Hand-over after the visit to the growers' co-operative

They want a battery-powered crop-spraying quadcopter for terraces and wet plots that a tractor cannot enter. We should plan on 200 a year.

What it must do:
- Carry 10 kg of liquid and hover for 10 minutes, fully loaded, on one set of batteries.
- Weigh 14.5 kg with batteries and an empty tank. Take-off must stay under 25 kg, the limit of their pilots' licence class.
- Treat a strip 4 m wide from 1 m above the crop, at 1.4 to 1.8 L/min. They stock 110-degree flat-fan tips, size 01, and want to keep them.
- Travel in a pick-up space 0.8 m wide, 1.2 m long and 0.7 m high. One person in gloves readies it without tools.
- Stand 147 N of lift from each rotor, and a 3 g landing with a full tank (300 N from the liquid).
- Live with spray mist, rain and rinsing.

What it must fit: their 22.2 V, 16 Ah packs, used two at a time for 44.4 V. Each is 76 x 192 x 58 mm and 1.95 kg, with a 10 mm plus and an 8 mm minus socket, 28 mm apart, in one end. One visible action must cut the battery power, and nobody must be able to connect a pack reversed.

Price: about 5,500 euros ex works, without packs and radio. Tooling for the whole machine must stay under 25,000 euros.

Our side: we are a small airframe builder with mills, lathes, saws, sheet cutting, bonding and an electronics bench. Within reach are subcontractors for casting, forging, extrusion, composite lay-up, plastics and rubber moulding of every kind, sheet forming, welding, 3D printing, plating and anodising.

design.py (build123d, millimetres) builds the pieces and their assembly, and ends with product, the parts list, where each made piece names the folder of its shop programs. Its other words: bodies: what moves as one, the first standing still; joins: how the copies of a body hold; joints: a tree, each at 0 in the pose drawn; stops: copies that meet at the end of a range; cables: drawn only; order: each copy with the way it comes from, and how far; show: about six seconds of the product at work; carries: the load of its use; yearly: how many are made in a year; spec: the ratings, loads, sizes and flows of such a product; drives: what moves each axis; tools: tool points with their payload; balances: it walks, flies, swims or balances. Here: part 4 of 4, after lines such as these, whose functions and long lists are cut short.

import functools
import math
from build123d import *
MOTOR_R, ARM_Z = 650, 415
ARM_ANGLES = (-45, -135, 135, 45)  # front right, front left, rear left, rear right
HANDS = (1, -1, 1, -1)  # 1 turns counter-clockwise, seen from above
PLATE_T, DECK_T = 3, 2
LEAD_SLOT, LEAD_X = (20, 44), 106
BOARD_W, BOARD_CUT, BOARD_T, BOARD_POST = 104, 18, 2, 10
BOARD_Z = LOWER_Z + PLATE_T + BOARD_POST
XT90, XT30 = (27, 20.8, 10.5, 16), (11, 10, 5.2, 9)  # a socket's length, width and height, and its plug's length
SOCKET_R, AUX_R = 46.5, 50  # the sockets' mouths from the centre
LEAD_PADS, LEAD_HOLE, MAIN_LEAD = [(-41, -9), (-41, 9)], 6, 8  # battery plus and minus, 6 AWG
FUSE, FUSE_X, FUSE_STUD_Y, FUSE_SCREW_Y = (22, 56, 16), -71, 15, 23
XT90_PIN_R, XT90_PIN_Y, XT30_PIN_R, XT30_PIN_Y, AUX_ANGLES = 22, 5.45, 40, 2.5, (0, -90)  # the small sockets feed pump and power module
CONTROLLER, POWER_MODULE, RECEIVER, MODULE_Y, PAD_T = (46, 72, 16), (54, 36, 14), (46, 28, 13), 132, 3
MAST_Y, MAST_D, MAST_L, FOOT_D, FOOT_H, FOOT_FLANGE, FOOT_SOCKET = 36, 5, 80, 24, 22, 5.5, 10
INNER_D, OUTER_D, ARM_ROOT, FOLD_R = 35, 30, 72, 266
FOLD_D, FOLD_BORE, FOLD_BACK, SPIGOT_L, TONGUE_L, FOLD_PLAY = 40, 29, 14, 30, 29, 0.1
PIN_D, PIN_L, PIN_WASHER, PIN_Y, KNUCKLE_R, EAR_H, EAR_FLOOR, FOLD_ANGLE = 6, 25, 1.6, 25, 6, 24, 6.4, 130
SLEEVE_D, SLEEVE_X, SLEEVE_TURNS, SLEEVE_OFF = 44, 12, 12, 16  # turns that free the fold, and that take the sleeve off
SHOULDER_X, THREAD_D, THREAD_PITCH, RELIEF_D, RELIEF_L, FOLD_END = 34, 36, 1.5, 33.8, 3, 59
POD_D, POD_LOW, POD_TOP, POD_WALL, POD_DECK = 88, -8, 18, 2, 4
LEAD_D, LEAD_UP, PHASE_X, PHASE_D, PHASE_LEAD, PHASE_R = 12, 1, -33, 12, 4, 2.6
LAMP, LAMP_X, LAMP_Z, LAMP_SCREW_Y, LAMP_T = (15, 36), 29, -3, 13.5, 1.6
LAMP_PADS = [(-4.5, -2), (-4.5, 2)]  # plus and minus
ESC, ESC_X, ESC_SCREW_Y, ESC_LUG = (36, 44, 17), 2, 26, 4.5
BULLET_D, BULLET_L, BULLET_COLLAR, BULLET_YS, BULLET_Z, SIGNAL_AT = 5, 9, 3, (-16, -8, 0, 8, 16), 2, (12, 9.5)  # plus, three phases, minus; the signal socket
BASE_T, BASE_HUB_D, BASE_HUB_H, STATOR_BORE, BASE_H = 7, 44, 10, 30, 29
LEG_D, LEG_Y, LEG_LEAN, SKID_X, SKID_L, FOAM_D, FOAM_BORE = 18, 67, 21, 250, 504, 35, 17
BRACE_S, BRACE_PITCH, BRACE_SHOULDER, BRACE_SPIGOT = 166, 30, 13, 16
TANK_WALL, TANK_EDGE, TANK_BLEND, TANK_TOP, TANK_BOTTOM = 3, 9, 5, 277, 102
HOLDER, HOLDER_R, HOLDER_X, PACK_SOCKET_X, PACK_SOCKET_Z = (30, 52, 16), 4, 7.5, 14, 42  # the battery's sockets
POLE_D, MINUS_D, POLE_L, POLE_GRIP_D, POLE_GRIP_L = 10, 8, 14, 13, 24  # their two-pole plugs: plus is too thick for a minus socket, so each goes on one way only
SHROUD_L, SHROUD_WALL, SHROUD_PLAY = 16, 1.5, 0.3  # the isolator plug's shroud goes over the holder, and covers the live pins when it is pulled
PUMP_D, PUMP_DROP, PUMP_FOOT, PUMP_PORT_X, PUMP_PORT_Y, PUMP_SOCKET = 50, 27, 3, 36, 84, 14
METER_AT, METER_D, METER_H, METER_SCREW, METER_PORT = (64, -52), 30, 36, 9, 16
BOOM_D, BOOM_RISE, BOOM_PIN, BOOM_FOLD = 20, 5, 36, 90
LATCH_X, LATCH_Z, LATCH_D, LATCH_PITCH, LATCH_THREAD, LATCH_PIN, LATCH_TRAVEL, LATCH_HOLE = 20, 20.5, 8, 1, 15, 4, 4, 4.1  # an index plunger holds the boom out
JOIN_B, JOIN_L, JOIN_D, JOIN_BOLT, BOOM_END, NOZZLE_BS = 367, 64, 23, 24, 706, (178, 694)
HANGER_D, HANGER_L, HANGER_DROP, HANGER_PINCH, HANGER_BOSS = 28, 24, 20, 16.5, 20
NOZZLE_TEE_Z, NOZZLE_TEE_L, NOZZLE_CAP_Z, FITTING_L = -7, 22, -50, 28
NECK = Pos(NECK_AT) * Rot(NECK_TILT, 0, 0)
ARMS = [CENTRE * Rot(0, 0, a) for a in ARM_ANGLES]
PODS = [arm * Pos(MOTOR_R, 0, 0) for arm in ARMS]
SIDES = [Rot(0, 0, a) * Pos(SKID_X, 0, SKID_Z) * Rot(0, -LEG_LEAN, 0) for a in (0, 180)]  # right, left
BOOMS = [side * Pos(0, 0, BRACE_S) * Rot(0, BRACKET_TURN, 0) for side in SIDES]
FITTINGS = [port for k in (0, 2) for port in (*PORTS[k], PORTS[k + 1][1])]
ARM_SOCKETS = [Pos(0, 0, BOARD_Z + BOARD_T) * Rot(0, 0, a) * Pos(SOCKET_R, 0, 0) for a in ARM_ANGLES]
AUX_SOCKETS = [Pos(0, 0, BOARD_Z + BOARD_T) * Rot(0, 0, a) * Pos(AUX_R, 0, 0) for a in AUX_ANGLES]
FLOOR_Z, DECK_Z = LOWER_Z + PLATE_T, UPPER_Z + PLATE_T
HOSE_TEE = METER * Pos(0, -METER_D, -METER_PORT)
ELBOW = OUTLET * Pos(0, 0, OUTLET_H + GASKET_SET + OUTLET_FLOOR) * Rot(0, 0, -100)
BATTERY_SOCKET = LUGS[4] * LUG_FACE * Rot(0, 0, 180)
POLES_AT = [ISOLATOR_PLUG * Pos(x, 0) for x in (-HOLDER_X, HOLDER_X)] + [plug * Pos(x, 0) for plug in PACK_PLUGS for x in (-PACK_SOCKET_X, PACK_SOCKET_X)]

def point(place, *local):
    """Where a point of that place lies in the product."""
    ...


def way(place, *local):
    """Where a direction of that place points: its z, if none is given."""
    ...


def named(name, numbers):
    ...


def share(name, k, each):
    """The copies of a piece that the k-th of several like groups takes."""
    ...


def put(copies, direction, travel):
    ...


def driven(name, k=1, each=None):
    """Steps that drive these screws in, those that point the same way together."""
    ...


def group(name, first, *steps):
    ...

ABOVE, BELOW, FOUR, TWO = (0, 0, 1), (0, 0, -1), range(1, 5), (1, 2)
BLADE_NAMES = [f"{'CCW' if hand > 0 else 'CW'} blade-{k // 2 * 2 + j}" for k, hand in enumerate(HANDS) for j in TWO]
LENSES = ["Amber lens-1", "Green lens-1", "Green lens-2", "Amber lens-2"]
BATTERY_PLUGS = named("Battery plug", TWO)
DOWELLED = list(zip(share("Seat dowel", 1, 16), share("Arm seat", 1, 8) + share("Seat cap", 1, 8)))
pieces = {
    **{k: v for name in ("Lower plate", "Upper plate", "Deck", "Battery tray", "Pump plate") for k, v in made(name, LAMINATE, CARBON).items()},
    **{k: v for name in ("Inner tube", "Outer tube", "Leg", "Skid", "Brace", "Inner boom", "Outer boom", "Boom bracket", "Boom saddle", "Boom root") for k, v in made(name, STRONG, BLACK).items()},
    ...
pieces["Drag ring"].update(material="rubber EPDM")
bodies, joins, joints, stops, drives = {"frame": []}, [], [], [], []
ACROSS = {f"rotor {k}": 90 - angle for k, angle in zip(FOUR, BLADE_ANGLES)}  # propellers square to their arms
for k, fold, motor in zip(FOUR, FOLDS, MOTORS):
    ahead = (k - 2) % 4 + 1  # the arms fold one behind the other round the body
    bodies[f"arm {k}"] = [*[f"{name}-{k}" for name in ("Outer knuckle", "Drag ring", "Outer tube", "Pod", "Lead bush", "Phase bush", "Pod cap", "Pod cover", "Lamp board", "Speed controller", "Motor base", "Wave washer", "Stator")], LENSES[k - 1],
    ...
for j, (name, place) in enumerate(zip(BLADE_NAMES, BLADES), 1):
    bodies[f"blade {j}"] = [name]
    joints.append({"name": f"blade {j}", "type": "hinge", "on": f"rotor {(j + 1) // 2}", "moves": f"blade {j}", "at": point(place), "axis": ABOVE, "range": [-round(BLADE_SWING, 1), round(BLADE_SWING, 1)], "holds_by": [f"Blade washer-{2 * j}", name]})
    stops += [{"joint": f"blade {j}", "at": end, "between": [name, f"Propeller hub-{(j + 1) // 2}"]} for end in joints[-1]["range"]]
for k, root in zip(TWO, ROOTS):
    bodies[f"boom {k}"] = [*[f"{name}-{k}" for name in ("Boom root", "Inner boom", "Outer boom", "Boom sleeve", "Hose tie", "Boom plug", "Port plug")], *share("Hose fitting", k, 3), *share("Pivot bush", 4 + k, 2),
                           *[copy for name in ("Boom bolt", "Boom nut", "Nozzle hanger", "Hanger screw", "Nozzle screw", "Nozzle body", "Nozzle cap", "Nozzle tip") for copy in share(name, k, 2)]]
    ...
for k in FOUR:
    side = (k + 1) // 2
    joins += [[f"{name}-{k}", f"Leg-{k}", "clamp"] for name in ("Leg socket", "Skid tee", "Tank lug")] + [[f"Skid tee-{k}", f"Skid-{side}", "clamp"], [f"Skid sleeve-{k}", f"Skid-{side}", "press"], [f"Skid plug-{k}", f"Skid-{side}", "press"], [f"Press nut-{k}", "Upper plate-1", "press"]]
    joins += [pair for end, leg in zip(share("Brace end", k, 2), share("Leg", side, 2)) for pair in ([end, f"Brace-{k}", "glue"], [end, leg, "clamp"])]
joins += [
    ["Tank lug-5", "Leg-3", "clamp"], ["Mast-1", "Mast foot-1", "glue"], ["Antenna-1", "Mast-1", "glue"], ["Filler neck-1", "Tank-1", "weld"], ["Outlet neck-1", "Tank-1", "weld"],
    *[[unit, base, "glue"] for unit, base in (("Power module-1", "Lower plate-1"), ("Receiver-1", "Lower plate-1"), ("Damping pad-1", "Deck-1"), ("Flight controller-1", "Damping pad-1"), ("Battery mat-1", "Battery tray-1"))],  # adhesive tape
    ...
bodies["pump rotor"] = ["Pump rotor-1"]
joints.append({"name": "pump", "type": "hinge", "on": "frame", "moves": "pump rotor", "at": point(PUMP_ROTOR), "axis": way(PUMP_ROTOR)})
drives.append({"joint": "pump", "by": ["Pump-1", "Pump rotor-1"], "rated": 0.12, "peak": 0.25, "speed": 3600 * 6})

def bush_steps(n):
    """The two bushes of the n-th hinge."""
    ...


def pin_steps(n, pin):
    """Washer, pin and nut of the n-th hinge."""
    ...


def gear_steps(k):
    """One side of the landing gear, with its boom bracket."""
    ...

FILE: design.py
def arm_steps(k):
    """One arm with its motor and pod, laid into its seats."""
    out, inward = way(ARMS[k - 1], 1, 0, 0), way(ARMS[k - 1], -1, 0, 0)
    races, plugs = list(zip(share("Bearing outer ring", k, 2), share("Bearing inner ring", k, 2))), share("Lead plug", k, 5)
    return [
        group(f"bell {k}", f"Bell-{k}", put(f"Shaft-{k}", ABOVE, 40), put(f"Magnet ring-{k}", BELOW, 30)),
        group(f"motor {k}", f"Motor base-{k}", put(list(races[0]), BELOW, 15), put(f"Bearing spacer-{k}", ABOVE, 22), put(f"Wave washer-{k}", ABOVE, 10), put(list(races[1]), ABOVE, 10),
              put(f"Stator-{k}", ABOVE, 25), put(f"@bell {k}", ABOVE, 35), put(f"Shaft washer-{k}", BELOW, 8), *driven("Shaft screw", k, 1)),
        group(f"cover {k}", f"Pod cover-{k}", put(LENSES[k - 1], ABOVE, 15)),
        group(f"drive {k}", f"Pod-{k}", put(f"Lead bush-{k}", inward, 8), put(f"Phase bush-{k}", ABOVE, 8), put(f"@motor {k}", ABOVE, 10), *driven("Motor screw", k, 4), put(f"Speed controller-{k}", BELOW, 25), *driven("Controller screw", k, 2),
              put(plugs[1:4], inward, 10), put(f"Lamp board-{k}", BELOW, 10), *driven("Lamp screw", k, 2)),
        group(f"outer half {k}", f"Outer knuckle-{k}", *bush_steps(k), put(f"Drag ring-{k}", out, 62), put(f"Outer tube-{k}", out, 35), *driven("Knuckle screw", k, 2)),
        group(f"whole arm {k}", f"Inner knuckle-{k}", put(f"Inner tube-{k}", inward, 35), *driven("Tube screw", k, 2), put(f"Arm ring-{k}", inward, 95), put(f"@outer half {k}", out, 40), *pin_steps(k, f"Fold pin-{k}"),
              put(f"Lock sleeve-{k}", out, 335), put(f"@drive {k}", out, 50), put(f"Pod cap-{k}", BELOW, 20), *driven("Locating screw", k, 2), *driven("Clamp screw", k, 4),
              put(plugs[::4], inward, 10), put(f"@cover {k}", BELOW, 10), *driven("Cover screw", k, 4)),  # the harness is pushed through from the root, and plugged in before the cover goes on
        put(f"@whole arm {k}", ABOVE, 50)]


def boom_steps(k):
    boom = BOOMS[k - 1]
    out, inward, down = way(boom, 1, 0, 0), way(boom, -1, 0, 0), way(boom, 0, 0, -1)
    return [
        *[group(f"nozzle {n}", f"Nozzle body-{n}", put(f"Nozzle tip-{n}", down, 10), put(f"Nozzle cap-{n}", down, 32)) for n in (2 * k - 1, 2 * k)],
        group(f"root {k}", f"Boom root-{k}", *bush_steps(4 + k)),
        group(f"whole boom {k}", f"Inner boom-{k}", put(f"Nozzle hanger-{2 * k - 1}", inward, 140), put(f"@root {k}", inward, 35), put(f"Boom sleeve-{k}", out, 35), put(f"Outer boom-{k}", out, 35), *driven("Boom bolt", k, 2),
              put(share("Boom nut", k, 2), down, 10), put(f"Nozzle hanger-{2 * k}", out, 28), *driven("Hanger screw", k, 2), put(f"Boom plug-{k}", out, 14), put(f"@nozzle {2 * k - 1}", down, 12), put(f"@nozzle {2 * k}", down, 12),
              *driven("Nozzle screw", k, 2), *[put(copy, way(port), 10) for copy, port in zip(share("Hose fitting", k, 3), FITTINGS[3 * k - 3:])], put(f"Port plug-{k}", out, 10), {"put": [f"Hose tie-{k}"], "in_place": "tied"}),
        put(f"@whole boom {k}", out, 45), *pin_steps(4 + k, f"Boom pin-{k}"),
        group(f"plunger {k}", [f"Latch body-{k}", f"Latch pin-{k}"], put(f"Latch nut-{k}", down, 16)), put(f"@plunger {k}", way(boom), 20)]


def propeller_steps(k):
    """Two blades between hub and strap; the whole comes off the bell by four screws."""
    washers = share("Blade washer", k, 4)
    return [
        group(f"propeller {k}", f"Propeller hub-{k}", put(washers[::2], ABOVE, 10), put(BLADE_NAMES[2 * k - 2:2 * k], ABOVE, 15), put(washers[1::2], ABOVE, 10), put(f"Hub strap-{k}", ABOVE, 10),
              put(share("Blade bolt", k, 2), ABOVE, 28), put(share("Blade nut", k, 2), BELOW, 10)),
        put(f"@propeller {k}", ABOVE, 15), *driven("Hub screw", k, 4)]


order = [
    *[group(f"dowelled {n}", half, put(dowel, BELOW if n <= 8 else ABOVE, 10)) for n, (dowel, half) in enumerate(DOWELLED, 1)],
    {"put": ["Lower plate-1"]}, put(named("Lead grommet", TWO), ABOVE, 8), *[put(f"@dowelled {n}", ABOVE, 10) for n in range(1, 9)], *driven("Seat screw"),
    put(share("Shell post", 1, 4), BELOW, 10), *driven("Post screw", 1, 4), put(share("Board post", 1, 4), ABOVE, 10), *driven("Post screw", 2, 4),
    group("board", "Power board-1", put(share("Arm socket", 1, 4) + share("Aux socket", 1, 2), ABOVE, 10)), put("@board", ABOVE, 30), *driven("Board screw"), put(["Power module-1", "Receiver-1", "Main fuse-1"], ABOVE, 20), *driven("Fuse screw"),
    put("Lower shell-1", BELOW, 60), put(share("Sealing washer", 1, 4), BELOW, 8), *driven("Shell screw", 1, 4), put(share("Leg socket", 1, 4), BELOW, 35), *driven("Socket screw"),
    *gear_steps(1), *gear_steps(2), *[step for k in FOUR for step in arm_steps(k)],
    *[{"put": [f"Arm plug-{k}"], "path": [way(socket, 9.2, 0, 0), [0, 0, 30]]} for k, socket in zip(FOUR, ARM_SOCKETS)], *[put(f"Aux plug-{k}", way(socket, 1, 0, 0), 7) for k, socket in zip(TWO, AUX_SOCKETS)],
    put(named("Side seal", TWO) + named("End seal", TWO), ABOVE, 30), *[put(f"@dowelled {n}", ABOVE, 25) for n in range(9, 17)], *driven("Cap screw"),
    group("top plate", "Upper plate-1", put(share("Press nut", 1, 4), BELOW, 5)), put("@top plate", ABOVE, 20), *driven("Plate screw"),
    group("avionics", "Deck-1", put(share("Canopy post", 1, 4), ABOVE, 10), *driven("Post screw", 3, 4), put("Damping pad-1", ABOVE, 35), put("Flight controller-1", ABOVE, 35)), put("@avionics", ABOVE, 20), *driven("Deck screw"),
    group("tank", "Tank-1", put("Filler neck-1", way(NECK), 8), put("Outlet neck-1", BELOW, 8), put(share("Tank insert", 1, 4) + share("Tank insert", 3, 4), BELOW, 10), put(share("Tank insert", 2, 4), ABOVE, 10), put(share("Tray spacer", 1, 4), ABOVE, 30), put("Battery tray-1", ABOVE, 30), put(share("Tray washer", 1, 4), ABOVE, 30), *driven("Tray screw"), put("Battery mat-1", ABOVE, 30),
          put("Outlet gasket-1", BELOW, 5), put("Outlet cap-1", BELOW, 18), put("Outlet elbow-1", BELOW, 10), put("Strainer-1", way(NECK), 35), put("Filler gasket-1", way(NECK), 5), put("Filler cap-1", way(NECK), 22), put("Vent valve-1", way(NECK), 14),
          group("metering", "Pump plate-1", put("Flow meter-1", BELOW, 10), *driven("Meter screw"), put("Hose tee-1", (0, -1, 0), 15)), put("@metering", BELOW, 20), put(["Pump-1", "Pump rotor-1"], BELOW, 20), put(share("Pump washer", 1, 4), BELOW, 10), *driven("Pump screw")),
    put("@tank", BELOW, 320), put(share("Tank sleeve", 1, 4), BELOW, 35), put(share("Tank washer", 1, 4), BELOW, 10), *driven("Tank bolt"), *boom_steps(1), *boom_steps(2),
    group("lid", "Canopy-1", put("Mast seal-1", ABOVE, 5), put("Mast foot-1", ABOVE, 10), *driven("Mast screw"), put("Mast-1", ABOVE, 15), put("Antenna-1", ABOVE, 14), put(named("Mast pin", TWO), (1, 0, 0), 10)),
    put("@lid", ABOVE, 70), put(share("Sealing washer", 2, 4), ABOVE, 5), *driven("Shell screw", 2, 4),
    *[step for k in FOUR for step in propeller_steps(k)],
    put("Battery-1", (0, 1, 0), 280), put("Battery-2", (0, 1, 0), 280), *[{"put": [strap], "in_place": "wound"} for strap in named("Battery strap", TWO)], put(BATTERY_PLUGS, (0, 1, 0), POLE_L + 2),
    put("Isolator plug-1", (0, 1, 0), SHROUD_L + 2),
]


# Rails: 44.4 V from two 6S packs in series, by one 6 AWG harness with a two-pole plug for each pack, through the isolator plug and its 300 A anti-spark sockets to the power board: 70 A in hover, 252 A at full thrust for seconds. The 300 A fuse opens on a short circuit only.
# 44.4 V, 18 A in hover and 63 A at most, by a 12 AWG harness in a braided sheath from each XT90 through its arm to the speed controller's bullet sockets; three 12 AWG phase leads go on to the stator, and 12 V, 20 mA to the lamp board.
# 44.4 V, 1.4 A through a 5 A fuse and an XT30 to the pump's driver; 44.4 V, 0.3 A through a 2 A fuse and an XT30 to the power module, which gives 5 V, 3 A to the flight controller.
# The flight controller commands each speed controller and the pump by pulse leads, and feeds and reads receiver, antenna and flow meter. The motors are sensorless and have no brakes; the stop is the radio's disarm switch.
# The power module reads the packs' voltage, and the flight controller warns before they run low. The signal leads' plugs are left out
def cable(d, finish, *runs):
    """Each run is a body, a place, and points in that place."""
    return {"d": d, "finish": finish, "through": [[body, point(place, *p)] for body, place, *points in runs for p in points]}


def to_controller(x, end):
    """Up through the deck's slot into a socket in that end of the flight controller."""
    z = DECK_Z + DECK_T + PAD_T + CONTROLLER[2] / 2
    return [(x, end * 47, 432), (x, end * 47.5, 444), (x, end * 43, z - 1), (x, end * (CONTROLLER[1] / 2 - 2), z)]


WORLD, RED, DARK, GREY, HOSE = Location(), "red rubber", "black rubber", "grey rubber", "clear"
LEAD_Z = BOARD_Z + BOARD_T - ARM_Z + XT90[2] / 2
TWIST_FROM, TWIST_PITCH, TWIST_R = 378, 66, 8
SHEATH_D, SHEATH_FROM, SHEATH_TO = 12, 90, FOLD_R + FOLD_END + SPIGOT_L + 4
ESC_FACE = ESC_X - ESC[0] / 2
BULLET_X = ESC_FACE - BULLET_COLLAR
cables = []
for k, arm, pod, angle in zip(FOUR, ARMS, PODS, ARM_ANGLES):
    def through_arm(y, z):
        """Through the fold and into the pod; a loose twist in the outer tube pays out the 45 mm that folding takes."""
        side = Vector(y, z).normalized()
        twist = [(TWIST_FROM + TWIST_PITCH * n / 4, *tuple(side.rotate(Axis.Z, 90 * n) * TWIST_R)[:2]) for n in range(13)]
        return [("frame", arm, (SHEATH_FROM, y, z), (FOLD_R - 20, y, z)), (f"arm {k}", arm, (FOLD_R + TONGUE_L + 6, y, z), (SHEATH_TO, y, z), *twist), (f"arm {k}", pod, (-54, y, z), (-42, y, z))]
    cables.append(cable(SHEATH_D, "black fabric", ("frame", arm, (SHEATH_FROM, 0, 0), (FOLD_R - 20, 0, 0)), (f"arm {k}", arm, (FOLD_R + TONGUE_L + 6, 0, 0), (SHEATH_TO, 0, 0))))
    for side, colour in ((-1, RED), (1, DARK)):
        y = side * BULLET_YS[-1]
        cables.append(cable(4.5, colour, ("frame", arm, (SOCKET_R + XT90[3], side * XT90_PIN_Y, LEAD_Z)), *through_arm(side * 2.3, 0), (f"arm {k}", pod, (-30, 0.6 * y, BULLET_Z), (BULLET_X, y, BULLET_Z))))
    across, end = (1 if abs(angle) < 90 else -1), (1 if angle > 0 else -1)
    cables.append(cable(1.6, GREY, ("frame", WORLD, *to_controller(13.5 * across, end)[::-1], (20 * across, 38 * end, 422)), ("frame", arm, (66, 3, 6)), *through_arm(1.2, 3.9),
                        (f"arm {k}", pod, (-36, 7, 6), (-27, *SIGNAL_AT), (ESC_FACE + 4, *SIGNAL_AT))))
    for socket, (x, y, _) in zip(BULLET_YS[1:4], (Vector(PHASE_R, 0).rotate(Axis.Z, a) for a in (300, 180, 60))):
        cables.append(cable(PHASE_LEAD, DARK, (f"arm {k}", pod, (BULLET_X, socket, BULLET_Z), (PHASE_X + x + 4, (socket + y) / 2, 5.5), (PHASE_X + x, y, 14), (PHASE_X + x, y, 19), (PHASE_X + x, y, POD_TOP + BASE_HUB_H - 2.3))))
    for (x, y), colour in zip(LAMP_PADS, (DARK, RED)):
        cables.append(cable(1, colour, (f"arm {k}", pod, (ESC_X + ESC[0] / 2, y, 3), (23, y, 2), (LAMP_X + x, y, LAMP_Z))))
plug_x, _, plug_z = point(BATTERY_SOCKET, 0, 0, -HOLDER[2] / 2)
board_top = BOARD_Z + BOARD_T
on_board, on_fuse = board_top + MAIN_LEAD / 2, FLOOR_Z + FUSE[2] + MAIN_LEAD / 2  # the heavy leads lie on their terminals
for s, y, colour, start in ((1, 10, RED, [(FUSE_X, FUSE_STUD_Y, on_fuse), (-82, 13, on_fuse)]), (-1, 0, DARK, [(*LEAD_PADS[1], on_board), (-58, 4, on_fuse + 0.5), (-82, 1, on_fuse + 0.5)])):
    x = plug_x + s * HOLDER_X
    cables.append(cable(MAIN_LEAD, colour, ("frame", WORLD, *start, (-99, y, 406.5), (-LEAD_X, y, 390), (-LEAD_X, y, 364), (x, y, 325), (x, y + 9, plug_z + 9), (x, LEG_Y - HOLDER[1] / 2, plug_z))))

def between_poles(first, second, reach):
    """A lead of the battery's harness, in a bow from one plug to another."""
    a, b = (Vector(point(POLES_AT[n], 0, 0, POLE_GRIP_L)) for n in (first, second))
    return ("frame", WORLD, *[tuple(a + (b - a) * (1 - math.cos(t)) / 2 + Vector(0, reach * math.sin(t))) for t in (math.pi * n / 6 for n in range(7))])


cables += [
    cable(MAIN_LEAD, RED, ("frame", WORLD, (*LEAD_PADS[0], on_board), (-58, -12, on_fuse), (FUSE_X, -FUSE_STUD_Y, on_fuse))),
    cable(MAIN_LEAD, RED, between_poles(1, 2, 26)), cable(MAIN_LEAD, RED, between_poles(3, 4, 24)), cable(MAIN_LEAD, DARK, between_poles(0, 5, 58)),
    cable(2, DARK, ("frame", WORLD, (19, MAST_Y - 13, 568), (27, MAST_Y - 21, 552), (22, MAST_Y - 18, 522), (6, MAST_Y - 16, 490), (-20, -5, 478), (-52, -31, 477), (-90, -56, 466), (-124, -74, 452), (-135, -78, 428), (-134, -74, 392), (-126, -42, 366),
                    (-112, -20, 355), (-104, -15, 368), (-102, -15, 398), (-88, -22, 416), (-66, -27, 422), (-12, -40, 421), *to_controller(-4, -1))),
    cable(2, GREY, ("frame", WORLD, (12, POWER_MODULE[1] / 2 - MODULE_Y - 2, FLOOR_Z + 7), (11, -90, 404), (6, -58, 420), *to_controller(3, -1))),
    cable(2, GREY, ("frame", WORLD, (0, MODULE_Y - RECEIVER[1] / 2 + 2, FLOOR_Z + 6.5), (0, 90, 404), (0, 58, 420), *to_controller(0, 1))),
    *[cable(2, colour, ("frame", WORLD, (x, -AUX_R - XT30[3], board_top + 2.6), (x, -85, 404), (x, POWER_MODULE[1] / 2 - MODULE_Y - 2, FLOOR_Z + 7))) for x, colour in ((-2.3, RED), (2.3, DARK))],
]
DOWN_THE_TANK = [(LEAD_X, 368), (118, 320), (137, 272), (157, 226), (157, 190), (128, 118), (80, 96)]  # x, z
for y, colour in ((-2.3, RED), (2.3, DARK)):
    cables.append(cable(2.4, colour, ("frame", WORLD, (AUX_R + XT30[3], y, board_top + 2.6), (88, y, 408), (104, y, 396), *[(x, y, z) for x, z in DOWN_THE_TANK], (45, 36 + y, 90), (PUMP_D / 2, 44 + y, 86))))
for x, y, last in ((5, 9, [(48, 48, 92), (PUMP_D / 2, 53, 86)]), (-5, -9, [(84, -30, 90), (METER_AT[0] + METER_D / 2, METER_AT[1], 90)])):
    cables.append(cable(1.6, GREY, ("frame", WORLD, *to_controller(x, 1)[::-1], (x + 8, 36, 424 + x / 2), (70, y, 420), (102, y, 400), *[(x, y, z) for x, z in DOWN_THE_TANK], *last)))
pump_z, meter_z = TANK_BOTTOM - DECK_T - PUMP_DROP, TANK_BOTTOM - DECK_T - METER_PORT
cables += [  # hoses: 10 mm to the pump, 8 to the flow meter, 6 to the nozzles, which pass between the braces
    cable(10, HOSE, ("frame", ELBOW, (20, 0, 22), (45, 0, 22)), ("frame", WORLD, (-50, 8, 60), (-82, 44, 68), (-68, 79, pump_z), (-PUMP_PORT_X, PUMP_PORT_Y, pump_z), (PUMP_SOCKET - PUMP_PORT_X, PUMP_PORT_Y, pump_z))),
    cable(8, HOSE, ("frame", WORLD, (PUMP_PORT_X - PUMP_SOCKET, PUMP_PORT_Y, pump_z), (PUMP_PORT_X, PUMP_PORT_Y, pump_z), (60, 79, pump_z), (72, 50, 75), (65, 0, meter_z - 2), (METER_AT[0], METER_AT[1] + METER_D / 2 + 6, meter_z))),
]
for k, boom, start in zip(TWO, BOOMS, ([(18, 0, 0), (48, 6, 12), (82, 26, 48)], [(-18, 0, 0), (-33, 10, 0), (-42, 36, 2), (-72, 54, 4), (-120, 62, 6), (-168, 88, 24), (-214, 112, 56)])):
    inner, onward, outer = FITTINGS[3 * k - 3:3 * k]  # each hose passes under its boom's pin, where folding asks no length of it
    cables.append(cable(6, HOSE, ("frame", HOSE_TEE, *start), ("frame", SIDES[k - 1], *[(x, -38, BRACE_S) for x in (-16, 12)]), ("frame", boom, (BOOM_PIN - 4, -24, -22)), (f"boom {k}", boom, (BOOM_PIN + 22, -3, -34)), (f"boom {k}", inner, (0, 0, FITTING_L + 10), (0, 0, FITTING_L - 10))))
    cables.append(cable(6, HOSE, (f"boom {k}", onward, (0, 0, FITTING_L - 10), (0, 0, FITTING_L + 20)), (f"boom {k}", boom, (JOIN_B, 0, NOZZLE_TEE_Z - HANGER_DROP)), (f"boom {k}", outer, (0, 0, FITTING_L + 20), (0, 0, FITTING_L - 10))))


def every(joint, values):
    return {f"{joint} {k}": value for k, value in enumerate(values, 1)}


product = {
    "name": "Agricultural spraying quadcopter",
    "yearly": 200,
    "pieces": pieces,
    "bodies": bodies,
    "joins": joins,
    "joints": joints,
    "stops": stops,
    "drives": drives,
    "tools": [{"on": "Tank-1", "at": [0, 0, 180], "payload_kg": 10}],
    "balances": True,
    "cables": cables,
    "order": order,
    "carries": [{"on": ["Tank-1"], "newtons": 100}],
    "show": [
        {"move": {**every("lock", [360 * SLEEVE_TURNS] * 4), **every("latch", [LATCH_TRAVEL] * 2), **ACROSS, **every("blade", [90, -90] * 4)}, "seconds": 0.7},
        {"move": {**every("fold", [FOLD_ANGLE] * 4), **every("boom", [BOOM_FOLD] * 2)}, "seconds": 1.1},
        {"move": {**every("fold", [0] * 4), **every("boom", [0] * 2)}, "seconds": 1.1},
        {"move": {**every("lock", [0] * 4), **every("latch", [0] * 2), **every("rotor", [0] * 4), **every("blade", [0] * 8)}, "seconds": 0.7},
        {"move": {**every("rotor", [1800 * hand for hand in HANDS]), "pump": 2160}, "seconds": 3, "steady": True},
    ],
    "spec": {"grams": 14500, "volts": 44.4, "watts": 3100, "run_hours": 0.17,
             "loads": [{"on": "Propeller hub-1", "newtons": 147, "way": list(ABOVE)}, {"on": "Tank-1", "newtons": 300, "way": list(BELOW)}],
             "flows": [{"of": "water", "bar": 0.03, "in": point(NECK, 0, 0, -40), "out": point(ELBOW, 20, 0, 22), "bore": 6}]},
}
